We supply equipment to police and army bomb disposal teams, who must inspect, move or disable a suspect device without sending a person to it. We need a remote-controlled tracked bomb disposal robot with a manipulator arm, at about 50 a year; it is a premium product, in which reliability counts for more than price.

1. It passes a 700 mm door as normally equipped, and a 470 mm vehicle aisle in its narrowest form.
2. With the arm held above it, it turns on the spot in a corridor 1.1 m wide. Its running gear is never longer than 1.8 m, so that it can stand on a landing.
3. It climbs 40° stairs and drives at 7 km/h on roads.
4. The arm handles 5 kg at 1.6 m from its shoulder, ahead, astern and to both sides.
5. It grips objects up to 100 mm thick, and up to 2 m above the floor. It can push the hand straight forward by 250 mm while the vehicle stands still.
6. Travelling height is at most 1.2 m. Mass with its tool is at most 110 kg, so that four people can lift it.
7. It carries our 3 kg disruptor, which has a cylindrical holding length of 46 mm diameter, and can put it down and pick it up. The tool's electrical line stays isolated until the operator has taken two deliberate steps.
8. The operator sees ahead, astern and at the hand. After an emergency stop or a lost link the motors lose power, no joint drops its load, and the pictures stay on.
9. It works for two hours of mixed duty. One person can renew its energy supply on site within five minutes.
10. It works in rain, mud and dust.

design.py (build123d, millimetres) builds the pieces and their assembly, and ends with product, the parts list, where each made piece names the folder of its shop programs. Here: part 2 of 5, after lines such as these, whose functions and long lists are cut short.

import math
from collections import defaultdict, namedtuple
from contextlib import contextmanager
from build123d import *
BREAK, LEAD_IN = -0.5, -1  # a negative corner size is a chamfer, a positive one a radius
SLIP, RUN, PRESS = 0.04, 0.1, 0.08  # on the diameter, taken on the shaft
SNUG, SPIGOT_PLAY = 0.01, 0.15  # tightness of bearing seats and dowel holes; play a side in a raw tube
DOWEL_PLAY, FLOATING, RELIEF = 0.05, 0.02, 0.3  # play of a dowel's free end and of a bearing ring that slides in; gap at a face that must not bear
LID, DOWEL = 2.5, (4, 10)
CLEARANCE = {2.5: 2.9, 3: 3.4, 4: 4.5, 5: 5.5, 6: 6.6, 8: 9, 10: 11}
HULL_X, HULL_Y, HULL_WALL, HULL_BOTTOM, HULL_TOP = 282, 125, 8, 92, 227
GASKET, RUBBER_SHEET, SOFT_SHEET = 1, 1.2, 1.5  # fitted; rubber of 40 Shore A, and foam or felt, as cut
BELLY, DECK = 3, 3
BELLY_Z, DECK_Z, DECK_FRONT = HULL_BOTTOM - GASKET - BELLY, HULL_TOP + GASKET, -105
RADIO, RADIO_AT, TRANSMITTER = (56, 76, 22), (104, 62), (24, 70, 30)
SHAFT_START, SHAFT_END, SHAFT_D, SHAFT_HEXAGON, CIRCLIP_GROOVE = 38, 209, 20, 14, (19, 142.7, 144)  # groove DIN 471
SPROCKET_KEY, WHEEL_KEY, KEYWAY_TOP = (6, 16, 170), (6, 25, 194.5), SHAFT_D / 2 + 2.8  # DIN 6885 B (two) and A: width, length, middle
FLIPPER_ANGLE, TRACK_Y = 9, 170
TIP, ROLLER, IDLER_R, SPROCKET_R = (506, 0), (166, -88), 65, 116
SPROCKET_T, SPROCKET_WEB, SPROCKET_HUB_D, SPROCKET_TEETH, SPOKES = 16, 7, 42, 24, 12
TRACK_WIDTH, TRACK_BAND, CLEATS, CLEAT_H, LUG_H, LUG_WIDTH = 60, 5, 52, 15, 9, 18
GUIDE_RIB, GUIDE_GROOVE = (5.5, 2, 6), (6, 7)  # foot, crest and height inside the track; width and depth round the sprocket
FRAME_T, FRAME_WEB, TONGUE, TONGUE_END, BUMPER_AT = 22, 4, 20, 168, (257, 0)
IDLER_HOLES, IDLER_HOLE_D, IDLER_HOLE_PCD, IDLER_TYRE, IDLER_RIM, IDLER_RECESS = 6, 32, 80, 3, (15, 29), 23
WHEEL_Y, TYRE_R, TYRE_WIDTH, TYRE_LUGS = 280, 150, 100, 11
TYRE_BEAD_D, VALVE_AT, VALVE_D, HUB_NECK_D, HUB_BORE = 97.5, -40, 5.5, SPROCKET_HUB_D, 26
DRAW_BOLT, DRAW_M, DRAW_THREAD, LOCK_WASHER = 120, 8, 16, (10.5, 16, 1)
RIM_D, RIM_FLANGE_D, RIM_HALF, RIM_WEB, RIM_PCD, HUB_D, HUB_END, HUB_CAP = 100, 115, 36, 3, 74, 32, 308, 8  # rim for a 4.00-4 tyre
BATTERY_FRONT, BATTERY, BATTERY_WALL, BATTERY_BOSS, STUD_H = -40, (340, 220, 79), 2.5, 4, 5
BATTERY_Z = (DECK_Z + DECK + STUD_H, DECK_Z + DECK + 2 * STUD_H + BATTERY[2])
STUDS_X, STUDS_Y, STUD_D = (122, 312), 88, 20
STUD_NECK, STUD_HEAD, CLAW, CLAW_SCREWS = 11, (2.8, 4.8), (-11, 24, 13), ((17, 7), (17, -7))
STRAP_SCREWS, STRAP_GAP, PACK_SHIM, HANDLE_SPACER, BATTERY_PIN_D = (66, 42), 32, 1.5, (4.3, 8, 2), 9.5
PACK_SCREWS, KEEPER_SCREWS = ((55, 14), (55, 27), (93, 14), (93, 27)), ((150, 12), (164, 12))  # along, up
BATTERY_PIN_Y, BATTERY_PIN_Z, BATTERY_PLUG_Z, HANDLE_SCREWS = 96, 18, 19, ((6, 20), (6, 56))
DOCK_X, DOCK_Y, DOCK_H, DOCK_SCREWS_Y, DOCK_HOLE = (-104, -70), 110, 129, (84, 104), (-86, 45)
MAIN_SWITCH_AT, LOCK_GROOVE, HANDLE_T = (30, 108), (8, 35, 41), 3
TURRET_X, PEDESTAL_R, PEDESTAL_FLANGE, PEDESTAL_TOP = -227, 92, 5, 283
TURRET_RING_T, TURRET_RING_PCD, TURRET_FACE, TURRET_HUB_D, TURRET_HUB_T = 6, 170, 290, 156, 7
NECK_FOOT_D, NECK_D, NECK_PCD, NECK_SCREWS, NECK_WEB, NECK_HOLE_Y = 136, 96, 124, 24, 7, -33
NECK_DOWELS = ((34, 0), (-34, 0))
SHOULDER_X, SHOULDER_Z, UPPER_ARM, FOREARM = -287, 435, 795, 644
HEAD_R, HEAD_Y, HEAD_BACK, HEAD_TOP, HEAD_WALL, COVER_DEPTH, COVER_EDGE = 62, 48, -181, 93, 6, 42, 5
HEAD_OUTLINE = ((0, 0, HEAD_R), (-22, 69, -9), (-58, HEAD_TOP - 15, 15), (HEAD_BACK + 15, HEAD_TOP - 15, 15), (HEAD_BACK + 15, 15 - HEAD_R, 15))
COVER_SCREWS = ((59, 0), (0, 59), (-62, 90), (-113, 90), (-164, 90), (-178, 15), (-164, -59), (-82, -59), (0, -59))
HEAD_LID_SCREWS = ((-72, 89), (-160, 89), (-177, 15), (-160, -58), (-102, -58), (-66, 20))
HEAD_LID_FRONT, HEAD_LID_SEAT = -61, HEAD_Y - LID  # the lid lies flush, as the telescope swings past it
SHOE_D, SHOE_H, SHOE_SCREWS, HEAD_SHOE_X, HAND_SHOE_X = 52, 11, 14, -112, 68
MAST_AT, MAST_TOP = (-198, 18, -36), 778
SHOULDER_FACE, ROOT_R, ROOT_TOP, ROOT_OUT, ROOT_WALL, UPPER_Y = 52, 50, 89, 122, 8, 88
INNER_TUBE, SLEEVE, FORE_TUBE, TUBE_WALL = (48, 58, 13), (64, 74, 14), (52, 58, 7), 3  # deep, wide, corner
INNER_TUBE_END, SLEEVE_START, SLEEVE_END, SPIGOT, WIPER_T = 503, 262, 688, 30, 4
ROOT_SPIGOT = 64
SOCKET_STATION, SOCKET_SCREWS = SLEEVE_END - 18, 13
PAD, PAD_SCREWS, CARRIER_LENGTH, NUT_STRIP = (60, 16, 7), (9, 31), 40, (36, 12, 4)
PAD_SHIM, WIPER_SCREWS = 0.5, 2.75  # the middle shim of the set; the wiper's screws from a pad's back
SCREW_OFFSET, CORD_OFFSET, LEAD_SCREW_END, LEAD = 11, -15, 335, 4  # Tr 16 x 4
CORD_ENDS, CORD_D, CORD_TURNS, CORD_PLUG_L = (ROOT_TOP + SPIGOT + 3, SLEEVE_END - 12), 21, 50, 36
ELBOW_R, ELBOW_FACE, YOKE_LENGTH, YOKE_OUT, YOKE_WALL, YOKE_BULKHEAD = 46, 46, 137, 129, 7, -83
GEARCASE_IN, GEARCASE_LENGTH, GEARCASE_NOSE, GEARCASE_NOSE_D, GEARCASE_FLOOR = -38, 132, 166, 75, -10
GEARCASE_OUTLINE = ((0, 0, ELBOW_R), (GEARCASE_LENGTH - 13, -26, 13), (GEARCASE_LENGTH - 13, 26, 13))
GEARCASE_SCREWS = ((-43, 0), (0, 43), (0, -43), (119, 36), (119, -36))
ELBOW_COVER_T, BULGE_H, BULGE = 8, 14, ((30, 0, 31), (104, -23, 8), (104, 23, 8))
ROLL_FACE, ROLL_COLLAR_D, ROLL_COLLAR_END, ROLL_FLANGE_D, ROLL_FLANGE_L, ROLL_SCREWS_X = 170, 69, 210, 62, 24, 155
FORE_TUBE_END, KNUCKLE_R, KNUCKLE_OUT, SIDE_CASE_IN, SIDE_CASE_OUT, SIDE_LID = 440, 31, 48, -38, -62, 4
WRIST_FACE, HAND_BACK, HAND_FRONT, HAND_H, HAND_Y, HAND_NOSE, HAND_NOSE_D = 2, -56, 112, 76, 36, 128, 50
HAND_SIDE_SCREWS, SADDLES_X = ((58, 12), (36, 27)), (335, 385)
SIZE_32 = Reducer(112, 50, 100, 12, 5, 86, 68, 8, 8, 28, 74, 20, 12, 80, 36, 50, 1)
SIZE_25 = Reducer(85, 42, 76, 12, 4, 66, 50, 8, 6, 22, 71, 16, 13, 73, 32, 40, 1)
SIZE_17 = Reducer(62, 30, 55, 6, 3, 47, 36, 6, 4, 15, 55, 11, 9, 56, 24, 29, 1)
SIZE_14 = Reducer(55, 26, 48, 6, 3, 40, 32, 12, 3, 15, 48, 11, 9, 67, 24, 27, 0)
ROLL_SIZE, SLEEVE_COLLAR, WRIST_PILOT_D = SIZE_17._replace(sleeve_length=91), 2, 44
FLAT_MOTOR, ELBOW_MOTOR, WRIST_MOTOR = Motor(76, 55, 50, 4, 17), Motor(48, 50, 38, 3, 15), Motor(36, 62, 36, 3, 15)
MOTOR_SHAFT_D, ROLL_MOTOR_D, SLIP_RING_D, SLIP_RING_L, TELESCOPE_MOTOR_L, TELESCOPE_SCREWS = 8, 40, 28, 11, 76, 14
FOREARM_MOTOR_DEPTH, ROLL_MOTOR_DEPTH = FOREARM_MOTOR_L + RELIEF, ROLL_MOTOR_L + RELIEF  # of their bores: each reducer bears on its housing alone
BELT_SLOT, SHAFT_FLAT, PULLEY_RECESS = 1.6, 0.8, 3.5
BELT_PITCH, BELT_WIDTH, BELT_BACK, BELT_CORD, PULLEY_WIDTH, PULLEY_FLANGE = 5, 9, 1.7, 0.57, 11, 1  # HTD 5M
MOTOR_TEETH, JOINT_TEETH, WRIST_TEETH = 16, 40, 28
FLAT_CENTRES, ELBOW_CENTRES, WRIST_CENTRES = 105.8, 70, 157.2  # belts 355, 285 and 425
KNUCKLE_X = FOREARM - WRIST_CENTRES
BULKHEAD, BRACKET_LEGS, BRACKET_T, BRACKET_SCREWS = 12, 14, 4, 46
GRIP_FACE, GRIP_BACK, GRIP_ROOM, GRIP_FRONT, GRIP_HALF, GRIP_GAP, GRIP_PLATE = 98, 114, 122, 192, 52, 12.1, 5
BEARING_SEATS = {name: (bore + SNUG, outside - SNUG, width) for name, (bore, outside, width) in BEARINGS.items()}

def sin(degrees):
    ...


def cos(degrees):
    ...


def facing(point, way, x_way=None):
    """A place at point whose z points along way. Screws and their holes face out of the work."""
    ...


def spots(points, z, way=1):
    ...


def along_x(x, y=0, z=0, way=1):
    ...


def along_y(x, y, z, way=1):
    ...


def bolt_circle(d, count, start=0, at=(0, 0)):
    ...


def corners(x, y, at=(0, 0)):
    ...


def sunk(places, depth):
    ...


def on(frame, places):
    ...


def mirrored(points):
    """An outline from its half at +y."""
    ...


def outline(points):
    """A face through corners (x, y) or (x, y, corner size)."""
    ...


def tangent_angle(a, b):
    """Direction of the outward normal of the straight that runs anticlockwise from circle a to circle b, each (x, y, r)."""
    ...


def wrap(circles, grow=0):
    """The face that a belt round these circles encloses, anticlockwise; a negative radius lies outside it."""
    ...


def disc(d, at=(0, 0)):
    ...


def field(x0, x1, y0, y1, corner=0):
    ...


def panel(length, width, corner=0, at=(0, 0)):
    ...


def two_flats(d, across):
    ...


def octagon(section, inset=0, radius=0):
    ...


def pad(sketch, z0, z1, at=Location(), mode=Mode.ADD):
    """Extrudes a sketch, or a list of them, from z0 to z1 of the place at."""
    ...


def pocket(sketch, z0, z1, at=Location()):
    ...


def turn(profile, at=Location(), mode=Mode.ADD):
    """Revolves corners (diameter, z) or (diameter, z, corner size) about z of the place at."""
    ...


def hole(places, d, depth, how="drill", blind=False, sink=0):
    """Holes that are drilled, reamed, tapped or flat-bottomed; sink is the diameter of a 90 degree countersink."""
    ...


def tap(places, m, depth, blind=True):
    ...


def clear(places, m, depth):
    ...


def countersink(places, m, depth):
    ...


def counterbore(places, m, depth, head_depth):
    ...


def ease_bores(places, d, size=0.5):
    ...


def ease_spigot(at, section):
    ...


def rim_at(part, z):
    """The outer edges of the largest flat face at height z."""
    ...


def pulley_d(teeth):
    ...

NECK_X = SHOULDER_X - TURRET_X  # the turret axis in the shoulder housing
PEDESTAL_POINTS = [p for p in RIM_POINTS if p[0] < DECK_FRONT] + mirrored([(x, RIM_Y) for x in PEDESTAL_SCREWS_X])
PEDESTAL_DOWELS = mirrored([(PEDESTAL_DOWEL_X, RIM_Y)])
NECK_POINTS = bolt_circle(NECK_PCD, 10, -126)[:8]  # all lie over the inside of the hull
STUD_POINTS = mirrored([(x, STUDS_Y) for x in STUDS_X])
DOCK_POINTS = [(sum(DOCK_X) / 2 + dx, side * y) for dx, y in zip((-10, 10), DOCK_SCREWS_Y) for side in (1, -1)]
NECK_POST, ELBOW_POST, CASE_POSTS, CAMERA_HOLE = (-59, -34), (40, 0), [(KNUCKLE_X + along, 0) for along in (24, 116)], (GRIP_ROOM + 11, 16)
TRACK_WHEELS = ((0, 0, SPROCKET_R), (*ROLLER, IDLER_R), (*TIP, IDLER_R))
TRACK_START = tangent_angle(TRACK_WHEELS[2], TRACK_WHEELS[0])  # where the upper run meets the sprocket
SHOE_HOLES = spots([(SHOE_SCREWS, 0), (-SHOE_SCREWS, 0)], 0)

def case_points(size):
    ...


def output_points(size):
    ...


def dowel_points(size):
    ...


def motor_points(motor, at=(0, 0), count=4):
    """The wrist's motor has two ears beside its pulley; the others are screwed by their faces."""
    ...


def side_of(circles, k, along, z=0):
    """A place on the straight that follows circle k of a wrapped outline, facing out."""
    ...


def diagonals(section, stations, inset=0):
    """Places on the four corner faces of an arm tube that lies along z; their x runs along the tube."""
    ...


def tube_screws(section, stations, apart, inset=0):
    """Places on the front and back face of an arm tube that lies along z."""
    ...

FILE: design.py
def make_idler_disc():
    rim_d, (inner, outer), hub = 2 * (IDLER_R - IDLER_TYRE), IDLER_RIM, FRAME_T / 2
    with BuildPart() as wheel:
        turn([(0, hub + 8.5), (12, hub + 8.5), (12, hub, BREAK), (16.5, hub), (16.5, hub + 7), (34, hub + 7), (34, outer - 4), (rim_d - 6, outer - 4),
              (rim_d - 6, inner), (rim_d, inner, BREAK), (rim_d, outer, BREAK), (rim_d - 6, outer), (rim_d - 6, outer - 1), (28, outer - 1),
              (20, IDLER_RECESS), (0, IDLER_RECESS)])
        clear(spots([(0, 0)], IDLER_RECESS), 6, IDLER_RECESS - hub - 8.5)
        pocket([disc(IDLER_HOLE_D, at) for at in bolt_circle(IDLER_HOLE_PCD, IDLER_HOLES)], inner, outer)
    return wheel.part


def make_idler_tyre():
    with BuildPart() as tyre:
        pad(disc(2 * IDLER_R), *IDLER_RIM)
        pocket(disc(2 * (IDLER_R - IDLER_TYRE)), *IDLER_RIM)
    return tyre.part


def make_idler_axle():
    (d, _, seat_width), hub = BEARING_SEATS["6001"], FRAME_T / 2
    end, collar = hub + 8, hub - seat_width
    with BuildPart() as axle:
        turn(mirrored([(0, end), (d - SLIP, end, BREAK), (d - SLIP, hub + 1), (d, hub), (d, collar), (16, collar)]))
        tap(spots([(0, 0)], end) + spots([(0, 0)], -end, -1), 6, 11)
    return axle.part


def keyway(z0, z1, side=1):
    """DIN 6885 hub keyway for the wheel shaft."""
    pocket(panel(KEYWAY_TOP, WHEEL_KEY[0], at=(side * KEYWAY_TOP / 2, 0)), z0, z1)


def guide_groove():
    """Round the middle of the sprocket's teeth: the track's rib runs in it, and takes the side force of a turn."""
    width, depth = GUIDE_GROOVE
    pocket((disc(2 * (SPROCKET_R + 1)) - disc(2 * (SPROCKET_R - depth))).face(), -width / 2, width / 2)


def make_sprocket():
    half, root, window = SPROCKET_T / 2, SPROCKET_R - LUG_H - 1.5, 180 / SPOKES
    with BuildPart() as sprocket:
        pad(disc(2 * SPROCKET_R), -half, half)
        notch = outline(mirrored([(SPROCKET_R + 1, 8.5), (root, 4.5, 3.5)]))
        pocket([Rot(0, 0, 360 * k / SPROCKET_TEETH) * notch for k in range(SPROCKET_TEETH)], -half, half)
        guide_groove()
        for near, far in ((28, 66), (71, 98)):
            opening = outline(mirrored([(r, (r * sin(window) - 2) / cos(window), 3.5) for r in (far, near)]))
            pocket([Rot(0, 0, 360 * k / SPOKES) * opening for k in range(SPOKES)], -half, half)
        recess = (disc(2 * root - 9) - disc(SPROCKET_HUB_D)).face()
        pocket(recess, SPROCKET_WEB / 2, half)
        pocket(recess, -half, -SPROCKET_WEB / 2)
        pocket(disc(SHAFT_D), -half, half)
        for side in (1, -1):
            keyway(-half, half, side)
    return sprocket.part


def track_stations(phase=0):
    """A place on the track's inner face for each cleat, y outward, evenly spaced along the cords in the middle of the band."""
    stretches, angle, cords = [], TRACK_START, TRACK_BAND / 2
    for here, ahead in zip(TRACK_WHEELS, [*TRACK_WHEELS[1:], TRACK_WHEELS[0]]):
        leave = tangent_angle(here, ahead)
        straight = math.sqrt(math.dist(here[:2], ahead[:2]) ** 2 - (here[2] - ahead[2]) ** 2)
        stretches.append((here, angle, math.radians((leave - angle) % 360) * (here[2] + cords), straight))
        angle = leave
    pitch, places = sum(arc + straight for _, _, arc, straight in stretches) / CLEATS, []
    for k in range(CLEATS):
        left = (k + phase) * pitch
        for (x, y, r), start, arc, straight in stretches:
            if 0 <= left < arc + straight:
                places.append(Pos(x, y) * Rot(0, 0, start + math.degrees(min(left, arc) / (r + cords)) - 90) * Pos(-max(left - arc, 0), r))
            left -= arc + straight
    return places


def make_track_cord():
    """The endless aramid ply that the track is moulded round: it takes the pull, and keeps the lugs' pitch."""
    with BuildPart() as cord:
        pad(wrap(TRACK_WHEELS, TRACK_BAND / 2 + 0.5), -TRACK_WIDTH / 2, TRACK_WIDTH / 2)
        pocket(wrap(TRACK_WHEELS, TRACK_BAND / 2 - 0.5), -TRACK_WIDTH / 2, TRACK_WIDTH / 2)
    return cord.part


def track_loop():
    half, (foot, crest, rib_h) = TRACK_WIDTH / 2, GUIDE_RIB
    with BuildPart() as cleat:
        loft([along_y(0, TRACK_BAND - 2, 0) * panel(25, TRACK_WIDTH - 1), along_y(0, TRACK_BAND + CLEAT_H, 0) * panel(11, TRACK_WIDTH - 12)])
    with BuildPart() as track:
        pad(wrap(TRACK_WHEELS, TRACK_BAND), -half, half)
        inside = mirrored([(0, half), (0, foot / 2), (rib_h, crest / 2)])  # leaves the guide rib
        loft([Pos(0, 0, z) * wrap(TRACK_WHEELS, -rise) for rise, z in inside], ruled=True, mode=Mode.SUBTRACT)
        add([place * cleat.part for place in track_stations()])
        lug = outline([(-6.5, 1), (-3.5, -LUG_H), (3.5, -LUG_H), (6.5, 1)])
        pad([place * lug for place in track_stations()], -LUG_WIDTH / 2, LUG_WIDTH / 2)
        pad([place * disc(6, (0, 3.5)) for place in track_stations(0.5)], -half - 0.8, half + 0.8)
    return track.part


def make_track():
    loop, cord = track_loop(), make_track_cord()
    with BuildPart() as track:
        add(loop)
        add(cord, mode=Mode.SUBTRACT)
    return track.part


# ================================================================ wheel
def make_rim_half():
    edge = RIM_HALF + 4
    with BuildPart() as rim:
        turn([(HUB_D, 0, BREAK), (RIM_D, 0, LEAD_IN), (RIM_D, RIM_HALF), (RIM_FLANGE_D, RIM_HALF, LEAD_IN), (RIM_FLANGE_D, edge, LEAD_IN),
              (RIM_D - 5, edge, -2), (RIM_D - 5, RIM_WEB, 1), (HUB_D, RIM_WEB, BREAK)])
        clear(spots(bolt_circle(RIM_PCD, 5), RIM_WEB), 5, RIM_WEB)
        pocket(wrap([(-RIM_D / 2 - 1, 0, 4), (VALVE_AT, 0, 4)]), 0, RIM_WEB + 0.5)  # for the valve
    return rim.part


def make_wheel_hub():
    start, flange = TRACK_Y + SPROCKET_T / 2, WHEEL_Y - RIM_WEB
    with BuildPart() as hub:
        turn([(29, start), (HUB_NECK_D, start, BREAK), (HUB_NECK_D, flange - 8, 2), (86, flange - 8, BREAK), (86, flange, BREAK), (HUB_D - SLIP, flange),
              (HUB_D - SLIP, HUB_END, BREAK), (HUB_BORE, HUB_END), (HUB_BORE, SHAFT_END + 1), (SHAFT_D, SHAFT_END + 1),
              (SHAFT_D, start + 1.5, BREAK), (29, start + 1.5)])
        keyway(start, HUB_END)
        tap(spots(bolt_circle(RIM_PCD, 5), flange), 5, 8, blind=False)
    return hub.part


def make_hub_cap():
    with BuildPart() as cap:
        turn([(0, 0), (HUB_D + 0.3, 0), (HUB_D + 0.3, -4, BREAK), (60, -4, BREAK), (60, HUB_CAP, -2), (0, HUB_CAP)])
        clear(spots([(0, 0)], HUB_CAP), 10, HUB_CAP)
    return cap.part


def make_wheel_knob():
    neck = DRAW_THREAD + 4 - DRAW_BOLT
    with BuildPart() as knob:
        turn([(0, -DRAW_BOLT), (DRAW_M, -DRAW_BOLT, LEAD_IN), (DRAW_M, neck), (10, neck + 2), (10, 0), (32, 0, BREAK), (32, 16, LEAD_IN), (0, 16)])
        pocket([panel(34, 10, at=(0, side * 13)) for side in (1, -1)], 4, 16)
    return knob.part


# ================================================================ batteries (x from the front face, z from the underside)
def battery_lid_points():
    length, width, _ = BATTERY
    return [(x, side * (width / 2 - 5)) for x in (5, length / 2 + 30, length - 5) for side in (1, -1)]


def battery_side_holes(points, sides=(1, -1)):
    return [along_y(x, side * BATTERY[1] / 2, z, side) for x, z in points for side in sides]


def battery_pin_places():
    return [along_x(0, side * BATTERY_PIN_Y, BATTERY_PIN_Z, -1) for side in (1, -1)]


def strap_holes():
    return [along_x(BATTERY[0], side * STRAP_SCREWS[0], STRAP_SCREWS[1]) for side in (1, -1)]


def connector_holes(z):
    return spots([(19, 0), (-19, 0)], z)


def make_battery_case():
    (length, width, height), wall = BATTERY, BATTERY_WALL
    side, middle = width / 2 - wall, length / 2 + 30
    with BuildPart() as case:
        pad(field(0, length, -width / 2, width / 2), LID, height)
        chamfer(rim_at(case.part, height), 5)
        pad(field(12, length - 12, -32, 32, 2), height, height + 1.5)
        pad(panel(22, 16, 3, (middle + 10, 0)), height, height + BATTERY_BOSS)
        room = mirrored([(length - wall, 50, 8.5), (length - 8, 59, 3), (length - 8, side - 10, 8.5), (length - 18, side, 8.5), (middle + 14, side, 8.5),
                         (middle + 5, side - 7, 3), (middle - 5, side - 7, 3), (middle - 14, side, 8.5), (23, side, 8.5),
                         (23, side - 20, 3), (wall, side - 20, 8.5)])
        pocket(outline(room), LID, height - 7)
        (front, rear), boss, eave = STUDS_X, STUDS_Y - 8, side - 7
        roof = [(length - 14, boss, 8.5), (rear - 8, boss, 3), (rear - 8, eave, 8.5), (front + 8, eave, 8.5), (front + 8, boss, 3), (front - 8, boss, 3),
                (front - 8, eave, 8.5), (23, eave, 8.5)]
        pocket(outline(mirrored(roof)), height - 7, height - 2)
        tap(spots(STUD_POINTS, height), 4, 7, blind=False)
        tap(strap_holes(), 5, 8, blind=False)
        tap(spots(battery_lid_points(), LID, -1), 3, 8)
        tap(battery_pin_places(), 8, 17)
        tap(battery_side_holes(HANDLE_SCREWS, [-1]), 4, 7)
        clear(battery_side_holes(PACK_SCREWS + KEEPER_SCREWS), 4, wall)
        plug = along_x(0, 0, BATTERY_PLUG_Z, -1)
        pocket(disc(24.5), -wall, 0, plug)
        clear(on(plug, connector_holes(0)), 3, wall)
    return case.part


def make_battery_lid():
    with BuildPart() as lid:
        pad(field(-1, BATTERY[0] + 1, -BATTERY[1] / 2, BATTERY[1] / 2, 1), 0, LID)
        countersink(spots(battery_lid_points(), 0, -1), 3, LID)
        for at in STUD_POINTS:
            tap(on(Pos(*at), spots(CLAW_SCREWS, 0, -1)), 3, LID, blind=False)
    return lid.part


def make_battery_stud():
    """A mushroom on the deck or on a pack; the pack above slides its claws under it."""
    low, high = STUD_HEAD
    with BuildPart() as stud:
        turn([(0, 0), (STUD_NECK, 0), (STUD_NECK, low), (STUD_D, low, LEAD_IN), (STUD_D, high, -0.3), (0, high)])
        countersink(spots([(0, 0)], high), 4, high)
    return stud.part


def make_battery_claw():
    """The foot of a pack: it guides the pack sideways and holds it down."""
    (front, rear, half), slot, head = CLAW, STUD_NECK / 2 + 0.5, STUD_D / 2 + 0.6
    with BuildPart() as claw:
        pad(field(front, rear, -half, half, 1), -STUD_H, 0)
        pocket(wrap([(0, 0, head), (2 * front, 0, head)]), STUD_HEAD[0] - 0.2 - STUD_H, 0)
        pocket(outline(mirrored([(slot, slot, slot - 0.5), (front + 7, slot), (front - 1, slot + 3.5)])), -STUD_H, 0)
        countersink(spots(CLAW_SCREWS, -STUD_H, -1), 3, STUD_H)
    return claw.part


def make_pack_shim():
    """Slid in beside the cells once they are in; cut from 1, 1.5 or 2 mm sheet to suit the pack."""
    with BuildPart() as shim:
        pad(field(46, 173, 5, 35, 3), 0, PACK_SHIM)
        clear(spots(PACK_SCREWS + KEEPER_SCREWS, PACK_SHIM), 5, PACK_SHIM)
    return shim.part


def make_battery_pin():
    d, gap, (groove_d, near, far) = BATTERY_PIN_D, BATTERY_FRONT - DOCK_X[1], LOCK_GROOVE
    with BuildPart() as pin:
        turn([(0, -15), (8, -15, LEAD_IN), (8, -3), (6, -3), (6, 0), (16, 0, BREAK), (16, gap, BREAK), (d, gap),  # M8
              (d, near), (groove_d, near), (groove_d, far), (d, far), (d, gap + 16), (4, gap + 23), (0, gap + 23)])
        hole([along_y(0, 8, gap / 2)], 4, 16)  # for a tommy bar
    return pin.part


def make_latch_keeper():
    half = math.dist(*KEEPER_SCREWS) / 2
    with BuildPart() as keeper:
        pad(outline([(-half - 6, -6, 2), (half + 6, -6, 2), (half + 6, 4, 1), (half + 13, 4, 1), (half + 13, 9, 2), (-half - 13, 9, 2),
                     (-half - 13, 4, 1), (-half - 6, 4, 1)]), 0, LID)
        clear(spots([(half, 0), (-half, 0)], LID), 4, LID)
    return keeper.part


def make_battery_handle():
    with BuildPart() as handle:
        pad(outline([(-22, -58, 8), (-3, -58, 8), (-3, 12, 2), (12, 12, 3), (12, 64, 3), (-3, 64, 2), (-3, 80, 6), (-22, 80, 6)]), 0, HANDLE_T)
        pocket(field(-17, -8, 0, 72, 4), 0, HANDLE_T)
        clear(spots(HANDLE_SCREWS, HANDLE_T), 4, HANDLE_T)
    return handle.part


def dock_heights(above):
    return [z + above - DECK_Z - DECK for z in BATTERY_Z]


def dock_plate_points():
    return [(side * y, z) for side in (1, -1) for y, z in ((82, 6), (82, DOCK_H - 6), (104, 38), (104, 90))]


def dock_lock_holes():
    return [along_y(BATTERY_FRONT - sum(LOCK_GROOVE[1:]) / 2, side * DOCK_Y, z, side) for z in dock_heights(BATTERY_PIN_Z) for side in (1, -1)]


def make_dock():
    """The column that both batteries plug into."""
    front, back = DOCK_X
    with BuildPart() as dock:
        pad(outline([(-DOCK_Y, 0), (DOCK_Y, 0), (DOCK_Y, DOCK_H, -6), (-DOCK_Y, DOCK_H, -6)]), front, back, along_x(0))
        half = [(77, 3, 7), (77, 43, 3), (DOCK_Y - 3, 43, 7), (DOCK_Y - 3, 85, 7), (77, 85, 3), (77, DOCK_H - 3, 7)]
        pocket(outline(half + [(-y, z, r) for y, z, r in reversed(half)]), front + 2.5, back, along_x(0))
        pocket(panel(22, 44, 8, DOCK_HOLE), 0, 3)
        hole([along_x(back, side * BATTERY_PIN_Y, z) for z in dock_heights(BATTERY_PIN_Z) for side in (1, -1)], 10, 25, blind=True, sink=12.5)
        tap(dock_lock_holes(), 5, DOCK_Y - BATTERY_PIN_Y - 3, blind=False)
        tap(on(along_x(0), spots(dock_plate_points(), back)), 3, 8)
        tap(spots(DOCK_POINTS, 0, -1), 5, 9)
        hole([along_x(front, *MAIN_SWITCH_AT, -1)], 12.2, 2.5)
    return dock.part


def make_dock_plate():
    with BuildPart() as plate:
        half = [(87, 1, 2), (87, 32, 2), (DOCK_Y - 1, 32, 2), (DOCK_Y - 1, 94.5, 2), (87, 94.5, 2), (87, DOCK_H - 1, 2)]
        pad(outline(half + [(-y, z, r) for y, z, r in reversed(half)]), 0, LID)
        clear(spots(dock_plate_points(), LID), 3, LID)
        for z in dock_heights(BATTERY_PLUG_Z):
            pocket(disc(30.5, (0, z)), 0, LID)
            clear(on(Pos(0, z), connector_holes(LID)), 3, LID)
    return plate.part


# ================================================================ turret (about its axis, the pedestal's heights from the floor, the others' from the underside)
def bracket_points():
    return [(FLAT_CENTRES, side * BRACKET_SCREWS) for side in (1, -1)]


def make_pedestal():
    back, seat, flange_top = DECK_FRONT - TURRET_X, TURRET_FACE - SIZE_32.length, DECK_Z + PEDESTAL_FLANGE
    well, on_hull = [], Pos(-TURRET_X, 0, 0)
    for angle in range(45, 405, 90):  # a round well, less a boss for each screw of the ring
        well += [(*bolt_circle(TURRET_RING_PCD, 1, angle)[0], -6), (*bolt_circle(156, 1, angle + 12)[0], 9),
                 (*bolt_circle(4, 1, angle + 45)[0], 85.3), (*bolt_circle(156, 1, angle + 78)[0], 9)]
    with BuildPart() as pedestal:
        pad(field(-HULL_X - TURRET_X, back, -HULL_Y, HULL_Y), HULL_TOP, flange_top)
        pocket(panel(2 * (HULL_X - HULL_WALL), 2 * (HULL_Y - HULL_WALL), 12), HULL_TOP, DECK_Z, on_hull)  # its land lies on the hull's bare rim
        pad(outline(mirrored([(-50, HULL_Y), (-HULL_X - TURRET_X, HULL_Y), (-HULL_X - TURRET_X, 112, 12), (-PEDESTAL_R, 60, 10)])), DECK_Z, flange_top)
        pad(wrap([(0, 0, PEDESTAL_R), (76, -100, 10), (back - 6, -90, 6), (back - 6, 90, 6), (76, 100, 10)]), flange_top, PEDESTAL_TOP)
        pocket(wrap(well), DECK_Z + 7, PEDESTAL_TOP)
        pad(disc(SIZE_32.d + 18), DECK_Z + 7, seat + 3)
        pocket(disc(SIZE_32.d + SLIP), seat, seat + 3)
        pocket(disc(84), DECK_Z, seat)
        ease_bores([Pos(0, 0, seat + 3)], SIZE_32.d + SLIP)
        for side in (1, -1):
            room = outline([(x, side * y, 7) for x, y in ((24, 91), (76, 105), (back - 4, 91), (back - 4, 56), (76, 56))])
            pocket(room, DECK_Z, PEDESTAL_TOP - 3)
        pocket(field(PEDESTAL_R, back - 4, -36, 36, 7), DECK_Z, PEDESTAL_TOP - 3)
        tap(spots(case_points(SIZE_32), HULL_TOP, -1), SIZE_32.m, BULKHEAD + GASKET, blind=False)
        hole(spots(NECK_POINTS, DECK_Z, -1), 9.5, BULKHEAD + 3)  # the driver reaches the neck's screws
        tap(spots(bracket_points(), DECK_Z, -1), 5, 13)
        tap(spots(bolt_circle(TURRET_RING_PCD, 4, 45), PEDESTAL_TOP), 4, 10)
        clear(on(on_hull, spots(PEDESTAL_POINTS, HULL_TOP, -1)), 4, flange_top - HULL_TOP)
        hole(on(on_hull, spots(PEDESTAL_DOWELS, HULL_TOP, -1)), DOWEL[0] + DOWEL_PLAY, flange_top - HULL_TOP, "ream")
    return pedestal.part


def make_turret_ring():
    with BuildPart() as ring:
        turn([(140, 0, BREAK), (2 * PEDESTAL_R, 0, BREAK), (2 * PEDESTAL_R, TURRET_RING_T, -2), (140, TURRET_RING_T, BREAK)])
        clear(spots(bolt_circle(TURRET_RING_PCD, 4, 45), TURRET_RING_T), 4, TURRET_RING_T)
    return ring.part


def make_turret_seal():
    """Greased felt under the hub."""
    with BuildPart() as seal:
        pad(disc(153), 0, SOFT_SHEET)
        pocket(disc(143), 0, SOFT_SHEET)
    return seal.part


def make_turret_hub():
    top = TURRET_HUB_T
    with BuildPart() as hub:
        turn([*collar_step(SIZE_32, 30), (TURRET_HUB_D, 0, BREAK), (TURRET_HUB_D, top, -2), (112 - SLIP, top), (112 - SLIP, top + 3, BREAK),
              (104, top + 3), (104, top), (30, top, BREAK)])
        output_holes(SIZE_32, 0, top)
        clear(spots(NECK_POINTS, top), 5, top)
    return hub.part


def make_neck():
    top = SHOULDER_Z - HEAD_R - TURRET_FACE - TURRET_HUB_T
    with BuildPart() as neck:
        turn([(112, 0, BREAK), (NECK_FOOT_D, 0, BREAK), (NECK_FOOT_D, 15, 4), (NECK_D, 46, 4), (NECK_D, top, BREAK), (0, top),
              (0, top - NECK_WEB), (NECK_D - 8, top - NECK_WEB, 1), (NECK_D - 8, 44), (112, 24)])
        tap(spots(NECK_POINTS, 0, -1), 5, 11)
        clear(spots(corners(NECK_SCREWS, NECK_SCREWS), top), 6, NECK_WEB)
        hole(spots(NECK_DOWELS, top), 6 - SNUG, NECK_WEB, "ream")
        hole(spots([(0, NECK_HOLE_Y)], top), 18, NECK_WEB)  # cable way
    return neck.part


# ================================================================ belt stages and cable sleeves
def set_screw_place(teeth):
    return along_x(pulley_d(teeth) / 2, 0, (PULLEY_WIDTH + PULLEY_FLANGE) / 2)


def pulley(teeth, bore):
    """HTD 5M, with one flange; its mate has the flange on the other side. bore: its corners from the plain face to the flange."""
    r = pulley_d(teeth) / 2
    turn([(2 * r + 4, 0), (2 * r + 4, PULLEY_FLANGE), (2 * r, PULLEY_FLANGE), (2 * r, PULLEY_WIDTH), *bore])
    groove = wrap([(r - 0.55, 0, 1.6), (r + 2, 0, 1.9)])
    pocket([Rot(0, 0, 360 * k / teeth) * groove for k in range(teeth)], PULLEY_FLANGE, PULLEY_WIDTH)


def joint_pulley(teeth, size):
    """Drives the reducer's shaft by two flats, between their shoulders and a circlip."""
    across, recess_d = size.shaft_d - 2 * SHAFT_FLAT + RUN, size.shaft_d + 12
    with BuildPart() as wheel:
        pulley(teeth, [(across - 1, PULLEY_WIDTH), (across - 1, PULLEY_RECESS), (recess_d, PULLEY_RECESS), (recess_d, 0, BREAK)])
        pocket(two_flats(size.shaft_d + SLIP, across), 0, PULLEY_WIDTH)
    return wheel.part


def make_motor_pulley():
    with BuildPart() as wheel:
        pulley(MOTOR_TEETH, [(MOTOR_SHAFT_D, PULLEY_WIDTH, BREAK), (MOTOR_SHAFT_D, 0, BREAK)])
        tap([set_screw_place(MOTOR_TEETH)], 4, (pulley_d(MOTOR_TEETH) - MOTOR_SHAFT_D) / 2 + 1, blind=False)
    return wheel.part


def make_shoulder_pulley():
    return joint_pulley(JOINT_TEETH, SIZE_32)


def make_elbow_pulley():
    return joint_pulley(JOINT_TEETH, SIZE_25)


def make_wrist_pulley():
    return joint_pulley(WRIST_TEETH, SIZE_17)


def belt_slots(points, m):
    return [panel(CLEARANCE[m] + BELT_SLOT, CLEARANCE[m], CLEARANCE[m] / 2, at) for at in points]


def make_motor_bracket():
    top = BRACKET_LEGS + BRACKET_T
    with BuildPart() as bracket:
        pad(wrap([(0, -BRACKET_SCREWS, 7), (1, 0, 31), (0, BRACKET_SCREWS, 7), (-1, 0, 31)]), 0, top)
        pocket(panel(80, 2 * BRACKET_SCREWS - 16), 0, BRACKET_LEGS)
        pocket(disc(30), 0, top)
        pocket(belt_slots([(0, BRACKET_SCREWS), (0, -BRACKET_SCREWS)], 5), 0, top)
        countersink(spots(motor_points(FLAT_MOTOR), BRACKET_LEGS, -1), FLAT_MOTOR.m, BRACKET_T)
    return bracket.part


def elbow_plate_points():
    return corners(10, 30.5, (ELBOW_CENTRES, 0))


def make_motor_plate():
    with BuildPart() as plate:
        pad(panel(40, 69, 3, (ELBOW_CENTRES, 0)), 0, 3)
        pocket(disc(16, (ELBOW_CENTRES, 0)), 0, 3)
        pocket(belt_slots(elbow_plate_points(), 3), 0, 3)
        countersink(spots(motor_points(ELBOW_MOTOR, (ELBOW_CENTRES, 0)), 0, -1), ELBOW_MOTOR.m, 3)
    return plate.part


def cable_sleeve(size):
    """Turns with a reducer's output, and keeps the wires off its fast hollow shaft."""
    length = size.sleeve_length
    with BuildPart() as sleeve:
        turn([(size.sleeve_bore, SLEEVE_COLLAR, -0.3), (size.collar_d, SLEEVE_COLLAR), (size.collar_d, 0), (size.sleeve_d + PRESS, 0),
              (size.sleeve_d + PRESS, -length, -0.3), (size.sleeve_bore, -length, -0.3)])
    return sleeve.part


def collar_recess(size, at):
    """Centres a link on the pilot of the reducer's output, and traps the sleeve's collar."""
    pocket(disc(size.pilot_d), 0, SLEEVE_COLLAR + RUN, at)


def collar_step(size, bore):
    """The same recess as corners of a turned section."""
    return [(bore, SLEEVE_COLLAR + RUN), (size.pilot_d, SLEEVE_COLLAR + RUN), (size.pilot_d, 0, -0.3)]


def output_holes(size, face, wall):
    """For the screws into a reducer's output, and for the dowel that clocks the link."""
    clear(spots(output_points(size), face, -1), size.out_m, wall)
    hole(spots(dowel_points(size), face, -1), DOWEL[0] + DOWEL_PLAY, wall, "ream")


def make_roll_sleeve():
    return cable_sleeve(ROLL_SIZE)


def make_shoulder_sleeve():
    return cable_sleeve(SIZE_32)


def make_elbow_sleeve():
    return cable_sleeve(SIZE_25)


def make_wrist_sleeve():
    return cable_sleeve(SIZE_17)


def make_hand_sleeve():
    return cable_sleeve(SIZE_14)


# ================================================================ shoulder housing
SHOULDER_DRIVE = Pos(0, 0, SHOULDER_FACE) * Rot(0, 0, 180)
HEAD_SHOE = along_y(HEAD_SHOE_X, HEAD_TOP, 0)
HATCH = side_of(HEAD_OUTLINE, 1, 14)
HATCH_POINTS = corners(9, 28)
FIRING_BLOCK = Rot(0, 0, 52) * along_x(HEAD_R)
FIRING_POINTS, FIRING_TUBES = [(0, 22), (0, -22)], [(-10, 9), (10, 9)]
FIRING_MOUTHS, FIRING_WAY, LINE_SOCKET = on(Plane.XZ.location, spots(FIRING_TUBES, 18)), (0, -13), (8.5, 15)
MAST_HOLES = [along_x(HEAD_BACK, MAST_AT[1] - 7, z, -1) for z in (-19, 17)]

MAST_GROMMET = along_x(HEAD_BACK, -36, -24, -1)
TRANSMITTER_AT = (-160, 36)
TRANSMITTER_POINTS = [(0, side * (TRANSMITTER[1] / 2 + 4)) for side in (1, -1)]


def make_shoulder_housing():
    seat = SHOULDER_FACE - SIZE_32.length
    floor, neck = seat - BULKHEAD, along_y(NECK_X, -HEAD_R, 0, -1)
    with BuildPart() as housing:
        pad(wrap(HEAD_OUTLINE), -HEAD_Y, HEAD_Y)
        bay = [(x, y, r - HEAD_WALL) for x, y, r in HEAD_OUTLINE] + [(-100, -47, 9), (-84, -52, -6), (-34, -52, -6)]
        pocket(wrap([(0, 0, 54), *bay[1:]]), -HEAD_Y, floor)  # belt and motor
        pocket(outline([(-71, 84, 9), (-172, 84, 9), (-172, -53, 9), (-98, -53, 9), (-90, -45, 4), (-71, -45, 9)]), seat, HEAD_Y)
        pocket(field(HEAD_BACK, HEAD_LID_FRONT + RELIEF, -HEAD_R, HEAD_TOP), HEAD_LID_SEAT, HEAD_Y)
        pocket(disc(SIZE_32.d + SLIP), seat, HEAD_Y)
        ease_bores([Pos(0, 0, HEAD_Y)], SIZE_32.d + SLIP)
        pocket([disc(84), field(-144, -74, -36, 36, 12), field(-144, -74, 56, 82, 9), field(-171, -149, -51, -12, 9)], floor, seat)
        pocket(wrap([(-57, 44, 10.5), (-57, 62, 10.5)]), floor, HEAD_LID_SEAT - 3)
        tap(spots(case_points(SIZE_32), floor, -1) + on(Rot(0, 0, 180), spots(bracket_points(), floor, -1)), 5, BULKHEAD, blind=False)
        tap(on(Pos(*TRANSMITTER_AT), spots(TRANSMITTER_POINTS, floor, -1)), 4, BULKHEAD, blind=False)
        tap(spots(COVER_SCREWS, -HEAD_Y, -1) + spots(HEAD_LID_SCREWS, HEAD_LID_SEAT), 3, 8)
        tap(on(neck, spots(corners(NECK_SCREWS, NECK_SCREWS), 0)), 6, 11)
        hole(on(neck, spots(NECK_DOWELS, 0)), 6 + DOWEL_PLAY, 6.5, "ream", True)
        hole(on(neck, spots([(0, NECK_HOLE_Y)], 0)), 18, 16)
        tap(on(HEAD_SHOE, spots([(0, SHOE_SCREWS), (0, -SHOE_SCREWS)], 0)) + MAST_HOLES, 4, 9, blind=False)
        tap(on(HATCH, spots(HATCH_POINTS, 0)), 3, 7)
        tap(on(FIRING_BLOCK, spots(FIRING_POINTS, 0)), 3, 4)
        hole(on(FIRING_BLOCK, spots([FIRING_WAY], 0)), 5, 9)
        hole([MAST_GROMMET], 12, HEAD_WALL)
        tap(spots([NECK_POST], floor, -1), 3, 5)
    return housing.part


def make_shoulder_cover():
    with BuildPart() as cover:
        pad(wrap(HEAD_OUTLINE, -HEAD_WALL), -COVER_DEPTH, 0)
        fillet(rim_at(cover.part, -COVER_DEPTH), COVER_EDGE)
        pad(wrap(HEAD_OUTLINE), -3, 0)
        pocket(wrap(HEAD_OUTLINE, -HEAD_WALL - 2.5), 2.5 - COVER_DEPTH, 0)
        clear(spots(COVER_SCREWS, 0), 3, 3)
    return cover.part


def make_shoulder_lid():
    with BuildPart() as lid:
        pad(outline([(HEAD_LID_FRONT, HEAD_TOP, 3), (HEAD_BACK, HEAD_TOP, 15), (HEAD_BACK, -HEAD_R, 15), (HEAD_LID_FRONT, -HEAD_R, 20)]), 0, LID)
        countersink(spots(HEAD_LID_SCREWS, LID), 3, LID)
    return lid.part


def make_hatch():
    with BuildPart() as hatch:
        pad(panel(28, 68, 5), 0, 10)
        chamfer(rim_at(hatch.part, 10), 1)
        counterbore(spots(HATCH_POINTS, 10), 3, 10, 3)
    return hatch.part


def make_firing_block():
    """Two socket tubes on a saddle that fits the shoulder's barrel: the second tool output, for a tool that is laid out on a line."""
    tubes, end_view = FIRING_TUBES, Plane.XZ.location
    with BuildPart() as block:
        pad(field(-17, 17, -4, 3), -27, 27, end_view)
        pad(wrap([(*tubes[1], 8), (0, 16, -4), (*tubes[0], 8), (-15, 0, 3), (15, 0, 3)]), -18, 18, end_view)
        pocket(disc(2 * HEAD_R, (0, -HEAD_R)), -27, 27, end_view)
        pocket(field(-14, 14, -4, 15, 3.5), -4, 10.5)  # room for the wires
        pocket(field(-4, 4, FIRING_WAY[1] - 3.5, 4, 3.5), -4, 7)
        hole(FIRING_MOUTHS, LINE_SOCKET[0], 24, "flat", True)
        clear(spots(FIRING_POINTS, 3), 3, 3.5)
    return block.part


def make_accessory_shoe():
    with BuildPart() as shoe:
        turn([(0, 0), (SHOE_D - 12, 0), (SHOE_D - 12, SHOE_H - 6), (SHOE_D, SHOE_H - 4), (SHOE_D, SHOE_H, LEAD_IN), (0, SHOE_H)])
        countersink(sunk(SHOE_HOLES, -SHOE_H), 4, SHOE_H)
    return shoe.part


def make_mast_bracket():
    x, top, z = MAST_AT
    with BuildPart() as bracket:
        plan = outline([(HEAD_BACK, -HEAD_Y), (HEAD_BACK, 24), (HEAD_BACK - 5, 24), (HEAD_BACK - 5, z + 11, 4), (x - 11, z + 11, 8), (x - 11, -HEAD_Y, 8)])
        pad(plan, -top, 14 - top, Plane.XZ.location)
        tap([along_y(x, top, z)], 12, 14, blind=False)
        counterbore(sunk(MAST_HOLES, -9), 4, 9, 4)
    return bracket.part


# ================================================================ upper arm
ROOT_OUTLINE = ((0, 0, ROOT_R), (ROOT_TOP - 4, -44, 4), (ROOT_TOP - 4, 44, 4))
ROOT_LID_SCREWS = ((-46.5, 0), (0, 46.5), (0, -46.5), (70, 44.5), (70, -44.5))
ROOT_STATIONS = (ROOT_TOP + 9, ROOT_TOP + ROOT_SPIGOT - 10)
YOKE_OUTLINE = ((0, 0, ELBOW_R), (4 - YOKE_LENGTH, 41, 4), (4 - YOKE_LENGTH, -41, 4))
YOKE_LID_SCREWS = ((42.5, 0), (0, 42.5), (0, -42.5), (-113, 39), (-113, -39))
UPPER_TUBES = along_x(0, 0, UPPER_Y)  # z along the upper arm, y = the product's y
NUT_POINTS = [(16.5, SCREW_OFFSET), (-16.5, SCREW_OFFSET)]
THRUST_POINTS = corners(TELESCOPE_SCREWS, TELESCOPE_SCREWS)


def cord_slot(end=CORD_OFFSET):
    return wrap([(0, end, CORD_D / 2 + 1), (0, CORD_OFFSET - 20, CORD_D / 2 + 1)])


def make_arm_root():
    """The inner tube is bonded to its spigot with epoxy, and screwed."""
    floor = SHOULDER_FACE + ROOT_WALL
    with BuildPart() as root:
        pad(wrap(ROOT_OUTLINE), SHOULDER_FACE + 4, ROOT_OUT)
        pad(disc(2 * HEAD_R - 4), SHOULDER_FACE, SHOULDER_FACE + 4)
        pad(octagon(INNER_TUBE, TUBE_WALL + SPIGOT_PLAY), ROOT_TOP, ROOT_TOP + ROOT_SPIGOT, UPPER_TUBES)
        ease_spigot(UPPER_TUBES * Pos(0, 0, ROOT_TOP + ROOT_SPIGOT), INNER_TUBE)
        pocket(cord_slot(4), ROOT_TOP + SPIGOT, ROOT_TOP + ROOT_SPIGOT, UPPER_TUBES)
        pocket(wrap([(0, 0, ROOT_R - 7), (ROOT_TOP - 16, -32, 9), (ROOT_TOP - 16, 32, 9)]), floor, ROOT_OUT)
        pocket(disc(30), SHOULDER_FACE, floor)
        collar_recess(SIZE_32, Pos(0, 0, SHOULDER_FACE))
        output_holes(SIZE_32, SHOULDER_FACE, ROOT_WALL)
        tap(spots(ROOT_LID_SCREWS, ROOT_OUT), 3, 8)
        hole(on(UPPER_TUBES, spots([(0, CORD_OFFSET)], ROOT_TOP + SPIGOT)), 14, SPIGOT + 7, "ream")  # for the coiled cord
        for station, depth, blind in zip(ROOT_STATIONS, (8.5, 10.5), (True, False)):
            tap(on(UPPER_TUBES, tube_screws(INNER_TUBE, [station], 8, TUBE_WALL + SPIGOT_PLAY)), 4, depth, blind)
    return root.part


def make_root_lid():
    with BuildPart() as lid:
        pad(wrap(ROOT_OUTLINE), 0, LID)
        clear(spots(ROOT_LID_SCREWS, LID), 3, LID)
    return lid.part


def arm_tube(section, start, end):
    pad(octagon(section), start, end)
    pocket(octagon(section, TUBE_WALL), start, end)


def top_pad_stations():
    return [INNER_TUBE_END - along for along in PAD_SCREWS]


def mouth_pad_stations():
    return [SLEEVE_START + PAD[0] - along for along in PAD_SCREWS]


def make_inner_tube():
    with BuildPart() as tube:
        arm_tube(INNER_TUBE, ROOT_TOP, INNER_TUBE_END)
        countersink(tube_screws(INNER_TUBE, ROOT_STATIONS, 8), 4, TUBE_WALL)
        clear(diagonals(INNER_TUBE, top_pad_stations()), 4, TUBE_WALL)
    return tube.part


def make_outer_tube():
    with BuildPart() as tube:
        arm_tube(SLEEVE, SLEEVE_START, SLEEVE_END)
        countersink(diagonals(SLEEVE, mouth_pad_stations()), 3, TUBE_WALL)
        clear(tube_screws(SLEEVE, [SOCKET_STATION], SOCKET_SCREWS), 5, TUBE_WALL)
    return tube.part


def make_nut_strip():
    length, width, thickness = NUT_STRIP
    with BuildPart() as strip:
        pad(panel(length, width, 3), -thickness, 0)
        tap(spots([(SOCKET_SCREWS, 0), (-SOCKET_SCREWS, 0)], 0), 5, thickness, blind=False)
    return strip.part


def make_nut_carrier():
    start = INNER_TUBE_END - CARRIER_LENGTH
    with BuildPart() as carrier:
        pad(octagon(INNER_TUBE, TUBE_WALL + SPIGOT_PLAY), start, INNER_TUBE_END)
        pocket(disc(24, (0, SCREW_OFFSET)), start, INNER_TUBE_END)
        pocket(cord_slot(), start, INNER_TUBE_END)
        tap(spots(NUT_POINTS, INNER_TUBE_END), 3, 5)
        tap(diagonals(INNER_TUBE, top_pad_stations(), TUBE_WALL + SPIGOT_PLAY), 4, 8, blind=False)
    return carrier.part


def make_pad_shim():
    """Lies under each guide pad. It is picked from 0.1 to 0.9 thick, so that opposite pads have 0.2 of play in their pair of tubes."""
    length, width, _ = PAD
    with BuildPart() as shim:
        pad(field(-length, 0, -width / 2, width / 2, 1), 0, PAD_SHIM)
        clear(spots([(-along, 0) for along in PAD_SCREWS], PAD_SHIM), 4, PAD_SHIM)
    return shim.part


def make_top_pad():
    """Greased."""
    length, width, thickness = PAD
    with BuildPart() as slide:
        pad(field(-length, 0, -width / 2, width / 2, 1), 0, thickness)
        counterbore(spots([(-along, 0) for along in PAD_SCREWS], thickness), 4, thickness, 4.5)
    return slide.part


def make_mouth_pad():
    length, width, thickness = PAD
    with BuildPart() as slide:
        pad(field(0, length, -width / 2, width / 2, 1), -thickness, 0)
        tap(spots([(length - along, 0) for along in PAD_SCREWS], 0), 3, thickness, blind=False)
        tap([along_x(0, 0, -WIPER_SCREWS, -1)], 3, 9)
    return slide.part


def wiper_points():
    return [tuple(place.position)[:2] for place in diagonals(SLEEVE, [0], TUBE_WALL + PAD_SHIM + WIPER_SCREWS)]


def make_wiper():
    thickness = WIPER_T - GASKET
    with BuildPart() as wiper:
        pad(octagon(SLEEVE, -1.5, 3), 0, thickness)
        pocket(octagon(INNER_TUBE, -1, 3.5), 0, thickness)
        countersink(spots(wiper_points(), 0, -1), 3, thickness)
    return wiper.part


def make_wiper_felt():
    """Oiled; it lies behind the wiper and rubs on the inner tube."""
    with BuildPart() as felt:
        pad(octagon(SLEEVE, -1, 3), 0, SOFT_SHEET)
        pocket(octagon(INNER_TUBE, 0.2), 0, SOFT_SHEET)
        clear(spots(wiper_points(), SOFT_SHEET), 3, SOFT_SHEET)
    return felt.part


def yoke_socket_holes():
    return on(Pos(-UPPER_ARM, 0, 0) * UPPER_TUBES, tube_screws(SLEEVE, [SOCKET_STATION], SOCKET_SCREWS, -14))


def make_elbow_yoke():
    floor, tubes, end = ELBOW_FACE + YOKE_WALL, UPPER_TUBES, SLEEVE_END - UPPER_ARM
    screw, (_, seat_d, seat_width) = UPPER_TUBES * Pos(0, SCREW_OFFSET), BEARING_SEATS["3200"]
    with BuildPart() as yoke:
        pad(wrap(YOKE_OUTLINE), ELBOW_FACE, YOKE_OUT)
        pocket(wrap([(0, 0, ELBOW_R - 7), (YOKE_BULKHEAD + 9, 30, 9), (YOKE_BULKHEAD + 9, -30, 9)]), floor, YOKE_OUT)
        pocket(octagon(SLEEVE, -0.3, 3.5), -YOKE_LENGTH, end, tubes)
        pocket(disc(seat_d), end, end + seat_width, screw)
        pocket(disc(seat_d - 5), end, YOKE_BULKHEAD, screw)
        ease_bores(on(screw, spots([(0, 0)], end, -1)), seat_d)
        pocket([panel(18, 22, 8.5, ((end + YOKE_BULKHEAD) / 2, side * 30.5)) for side in (1, -1)], floor, YOKE_OUT)  # lightening
        pocket(disc(26), ELBOW_FACE, floor)
        collar_recess(SIZE_25, Pos(0, 0, ELBOW_FACE))
        hole(on(tubes, spots([(0, CORD_OFFSET)], end, -1)), 14, YOKE_BULKHEAD - end, "ream")
        clear(on(screw, spots(THRUST_POINTS, end, -1)), 4, YOKE_BULKHEAD - end)
        output_holes(SIZE_25, ELBOW_FACE, YOKE_WALL)
        counterbore(yoke_socket_holes(), 5, 14, 7)
        tap(spots(YOKE_LID_SCREWS, YOKE_OUT), 3, 8)
    return yoke.part


def make_yoke_lid():
    with BuildPart() as lid:
        pad(wrap(YOKE_OUTLINE), 0, LID)
        clear(spots(YOKE_LID_SCREWS, LID), 3, LID)
    return lid.part


def make_thrust_plate():
    with BuildPart() as plate:
        pad(panel(37, 37, 4), 0, 3)
        pocket(disc(25), 0, 3)
        clear(spots(THRUST_POINTS, 3), 4, 3)
    return plate.part


# ================================================================ forearm
ELBOW_SHOE = side_of(GEARCASE_OUTLINE, 2, 40, 4)
ELBOW_LAMP = side_of(GEARCASE_OUTLINE, 2, 84, -31)
ROLL_DRIVE = along_x(ROLL_FACE, way=-1)
FORE_STATIONS, FORE_SCREWS = (ROLL_COLLAR_END + SPIGOT - 7, FORE_TUBE_END - SPIGOT + 12), 17
KNUCKLE_OUTLINE = ((KNUCKLE_X, 0, KNUCKLE_R), (FORE_TUBE_END + 1, 26, 1), (FORE_TUBE_END + 1, -26, 1))
SIDE_CASE_OUTLINE = ((KNUCKLE_X, 0, KNUCKLE_R), (FOREARM, 0, KNUCKLE_R))
SIDE_CASE_POINTS = bolt_circle(51, 4, 45, (KNUCKLE_X, 0))
SIDE_LID_SCREWS = [(KNUCKLE_X + along, side * 26) for along in (0, 55, 110) for side in (1, -1)] + bolt_circle(55, 4, -45, (FOREARM, 0))[:2]
SIDE_CASE_HOLE = (KNUCKLE_X - 23.5, 0)
SADDLE_HOLES = [facing((x * FORE_TUBE[0] / 2, y * FORE_TUBE[1] / 2, z), (x, y, 0), (0, 0, 1)) for x, y in ((0, -1), (1, 0)) for z in SADDLES_X]


def roll_screw_holes(d):
    return [Pos(ROLL_SCREWS_X, 0, 0) * Rot(angle, 0, 0) * Pos(0, 0, d / 2) for angle in range(0, 360, 60)]


def make_elbow_gearcase():
    seat, face, end_view = ELBOW_FACE - SIZE_25.length, ELBOW_FACE - 2, along_x(0)
    with BuildPart() as case:
        pad(wrap(GEARCASE_OUTLINE), GEARCASE_IN, face)
        pad(field(GEARCASE_LENGTH - 14, GEARCASE_LENGTH, -39, 39), GEARCASE_IN, face)
        pad(disc(GEARCASE_NOSE_D), GEARCASE_LENGTH, GEARCASE_NOSE, end_view)
        pocket(wrap(GEARCASE_OUTLINE, -6), GEARCASE_IN, GEARCASE_FLOOR)
        well = [(GEARCASE_LENGTH - 6, 32.5, 9), (ELBOW_CENTRES + 15, 34.5, 8.2), (ELBOW_CENTRES + 15, 25, 0.5), (ELBOW_CENTRES - 25, 25, 9)]
        pocket(outline(mirrored(well)), GEARCASE_FLOOR, face - 3)  # for the motor
        pocket(disc(SIZE_25.d + SLIP), seat, face)
        pocket(disc(62), GEARCASE_FLOOR, seat)
        pocket(disc(ROLL_FLANGE_D), ROLL_FACE - ROLL_FLANGE_L, GEARCASE_NOSE, end_view)
        pocket(disc(30), GEARCASE_LENGTH - 6, GEARCASE_NOSE, end_view)
        ease_bores([Pos(0, 0, face)], SIZE_25.d + SLIP, 1)
        ease_bores([along_x(GEARCASE_NOSE)], ROLL_FLANGE_D)
        tap(spots(case_points(SIZE_25), seat), SIZE_25.m, 9.5)
        tap(spots([*elbow_plate_points(), ELBOW_POST], GEARCASE_FLOOR, -1) + spots(GEARCASE_SCREWS, GEARCASE_IN, -1), 3, 8)
        tap(on(ELBOW_SHOE, SHOE_HOLES), 4, 8)
        tap([ELBOW_LAMP], 8, 6, blind=False)
        countersink(roll_screw_holes(GEARCASE_NOSE_D), 4, 7)
    return case.part


def make_elbow_cover():
    crown = -ELBOW_COVER_T - BULGE_H
    with BuildPart() as cover:
        pad(wrap(GEARCASE_OUTLINE), -ELBOW_COVER_T, 0)
        pad(wrap(BULGE), crown, -ELBOW_COVER_T)
        fillet(rim_at(cover.part, crown), 4)
        pocket(wrap(GEARCASE_OUTLINE, -7), 2 - ELBOW_COVER_T, 0)
        pocket(wrap(BULGE, -2.5), crown + 2.5, 0)
        clear(spots(GEARCASE_SCREWS, 0), 3, ELBOW_COVER_T)
    return cover.part


def make_roll_flange():
    """On the output of the forearm's roll reducer; z runs back toward the elbow."""
    lip = ROLL_FACE - GEARCASE_NOSE
    with BuildPart() as flange:
        turn([*collar_step(SIZE_17, 16), (66, 0, BREAK), (66, lip), (ROLL_FLANGE_D - SLIP, lip), (ROLL_FLANGE_D - SLIP, ROLL_FLANGE_L - 0.5, LEAD_IN),
              (45, ROLL_FLANGE_L - 0.5, BREAK), (45, 6), (16, 6, LEAD_IN)])
        output_holes(SIZE_17, 0, 6)
        tap(on(ROLL_DRIVE.inverse(), roll_screw_holes(ROLL_FLANGE_D)), 4, 9, blind=False)
    return flange.part


def make_roll_housing():
    """z runs along the forearm from the elbow axis."""
    start, seat, end = ROLL_FACE + 2, ROLL_FACE + SIZE_17.length, ROLL_COLLAR_END + SPIGOT
    with BuildPart() as housing:
        turn([(SIZE_17.d + SLIP, start, BREAK), (ROLL_COLLAR_D, start, LEAD_IN), (ROLL_COLLAR_D, end), (ROLL_MOTOR_D + 4, end),
              (ROLL_MOTOR_D + 4, seat + FOREARM_MOTOR_DEPTH + 2, LEAD_IN), (ROLL_MOTOR_D - 4, seat + FOREARM_MOTOR_DEPTH + 2, BREAK),
              (ROLL_MOTOR_D - 4, seat + FOREARM_MOTOR_DEPTH), (ROLL_MOTOR_D + SLIP, seat + FOREARM_MOTOR_DEPTH), (ROLL_MOTOR_D + SLIP, seat, BREAK), (SIZE_17.d + SLIP, seat)])
        pocket((disc(ROLL_COLLAR_D + 2) - octagon(FORE_TUBE, TUBE_WALL + SPIGOT_PLAY)).face(), ROLL_COLLAR_END, end)
        tap(spots(case_points(SIZE_17), seat, -1), SIZE_17.m, 6.5)
        tap(tube_screws(FORE_TUBE, FORE_STATIONS[:1], FORE_SCREWS, TUBE_WALL + SPIGOT_PLAY), 4, 8.5)
    return housing.part


def make_forearm_tube():
    with BuildPart() as tube:
        arm_tube(FORE_TUBE, ROLL_COLLAR_END, FORE_TUBE_END)
        countersink(tube_screws(FORE_TUBE, FORE_STATIONS, FORE_SCREWS), 4, TUBE_WALL)
        countersink(SADDLE_HOLES, 3, TUBE_WALL)
    return tube.part


def make_knuckle():
    """The end of the forearm, which holds the wrist motor."""
    with BuildPart() as knuckle:
        pad(wrap(KNUCKLE_OUTLINE), SIDE_CASE_IN, KNUCKLE_OUT)
        pad(octagon(FORE_TUBE, TUBE_WALL + SPIGOT_PLAY), FORE_TUBE_END - SPIGOT, FORE_TUBE_END, along_x(0))
        ease_spigot(along_x(FORE_TUBE_END - SPIGOT, way=-1), FORE_TUBE)
        lobes = [(*at, 8.5) for at in bolt_circle(38, 4, -90, (KNUCKLE_X, 0))[:3]]  # between the bosses of the screws
        bosses = [(*at, -5) for at in SIDE_CASE_POINTS]
        throat = [(FORE_TUBE_END + 12, side * 9, 8.5) for side in (1, -1)]
        pocket(wrap([lobes[0], bosses[3], lobes[1], bosses[0], lobes[2], bosses[1], *throat, bosses[2]]), SIDE_CASE_IN, KNUCKLE_OUT - 3)
        pocket(disc(26), FORE_TUBE_END - SPIGOT, FORE_TUBE_END + 24, along_x(0))
        tap(spots(SIDE_CASE_POINTS, SIDE_CASE_IN, -1), 4, 11)
        tap(on(along_x(0), tube_screws(FORE_TUBE, FORE_STATIONS[1:], FORE_SCREWS, TUBE_WALL + SPIGOT_PLAY)), 4, 8.5)
    return knuckle.part


def make_side_case():
    floor, seat = SIDE_CASE_IN - 3, WRIST_FACE - SIZE_17.length
    with BuildPart() as case:
        pad(wrap(SIDE_CASE_OUTLINE), SIDE_CASE_OUT, SIDE_CASE_IN)
        pad(wrap(KNUCKLE_OUTLINE), floor, SIDE_CASE_IN)
        pad(disc(SIZE_17.d, (FOREARM, 0)), SIDE_CASE_IN, seat)
        pocket(wrap([(*SIDE_CASE_HOLE, 5), (KNUCKLE_X, 0, 18.5)]), SIDE_CASE_OUT, floor)
        pocket(wrap([(KNUCKLE_X, 0, 18.5), (FOREARM, 0, 24.5)]), SIDE_CASE_OUT, floor)
        pocket([disc(10, SIDE_CASE_HOLE), disc(16, (KNUCKLE_X, 0)), disc(WRIST_PILOT_D, (FOREARM, 0))], floor, seat)
        pocket(wrap([(KNUCKLE_X, side * WRIST_MOTOR.pcd / 2, 5) for side in (-1, 1)]), SIDE_CASE_OUT, floor)
        pocket(belt_slots(motor_points(WRIST_MOTOR, (KNUCKLE_X, 0)), WRIST_MOTOR.m), floor, SIDE_CASE_IN)
        counterbore(spots(SIDE_CASE_POINTS, SIDE_CASE_OUT, -1), 4, SIDE_CASE_IN - SIDE_CASE_OUT, floor - SIDE_CASE_OUT)
        tap(on(Pos(FOREARM, 0), spots(case_points(SIZE_17), seat)), SIZE_17.m, 6.5)
        tap(spots(SIDE_LID_SCREWS, SIDE_CASE_OUT, -1), 3, 8)
        tap(spots(CASE_POSTS, SIDE_CASE_IN), 3, 3, blind=False)
    return case.part


def make_side_lid():
    with BuildPart() as lid:
        pad(wrap(SIDE_CASE_OUTLINE), -SIDE_LID, 0)
        fillet(rim_at(lid.part, -SIDE_LID), 2)
        pocket(wrap([(KNUCKLE_X - 12, 0, 15), (FOREARM, 0, 22)]), 1.5 - SIDE_LID, 0)
        clear(spots(SIDE_LID_SCREWS, 0), 3, SIDE_LID)
    return lid.part


# ================================================================ hand
HAND_DRIVE = along_x(GRIP_FACE)
HAND_SHOE = along_y(HAND_SHOE_X, HAND_H / 2, 0) * Rot(0, 0, 90)
HAND_BULKHEAD = 5


def hand_outline():
    return outline(mirrored([(HAND_FRONT, HAND_H / 2), (HAND_BACK, HAND_H / 2, 16)]))
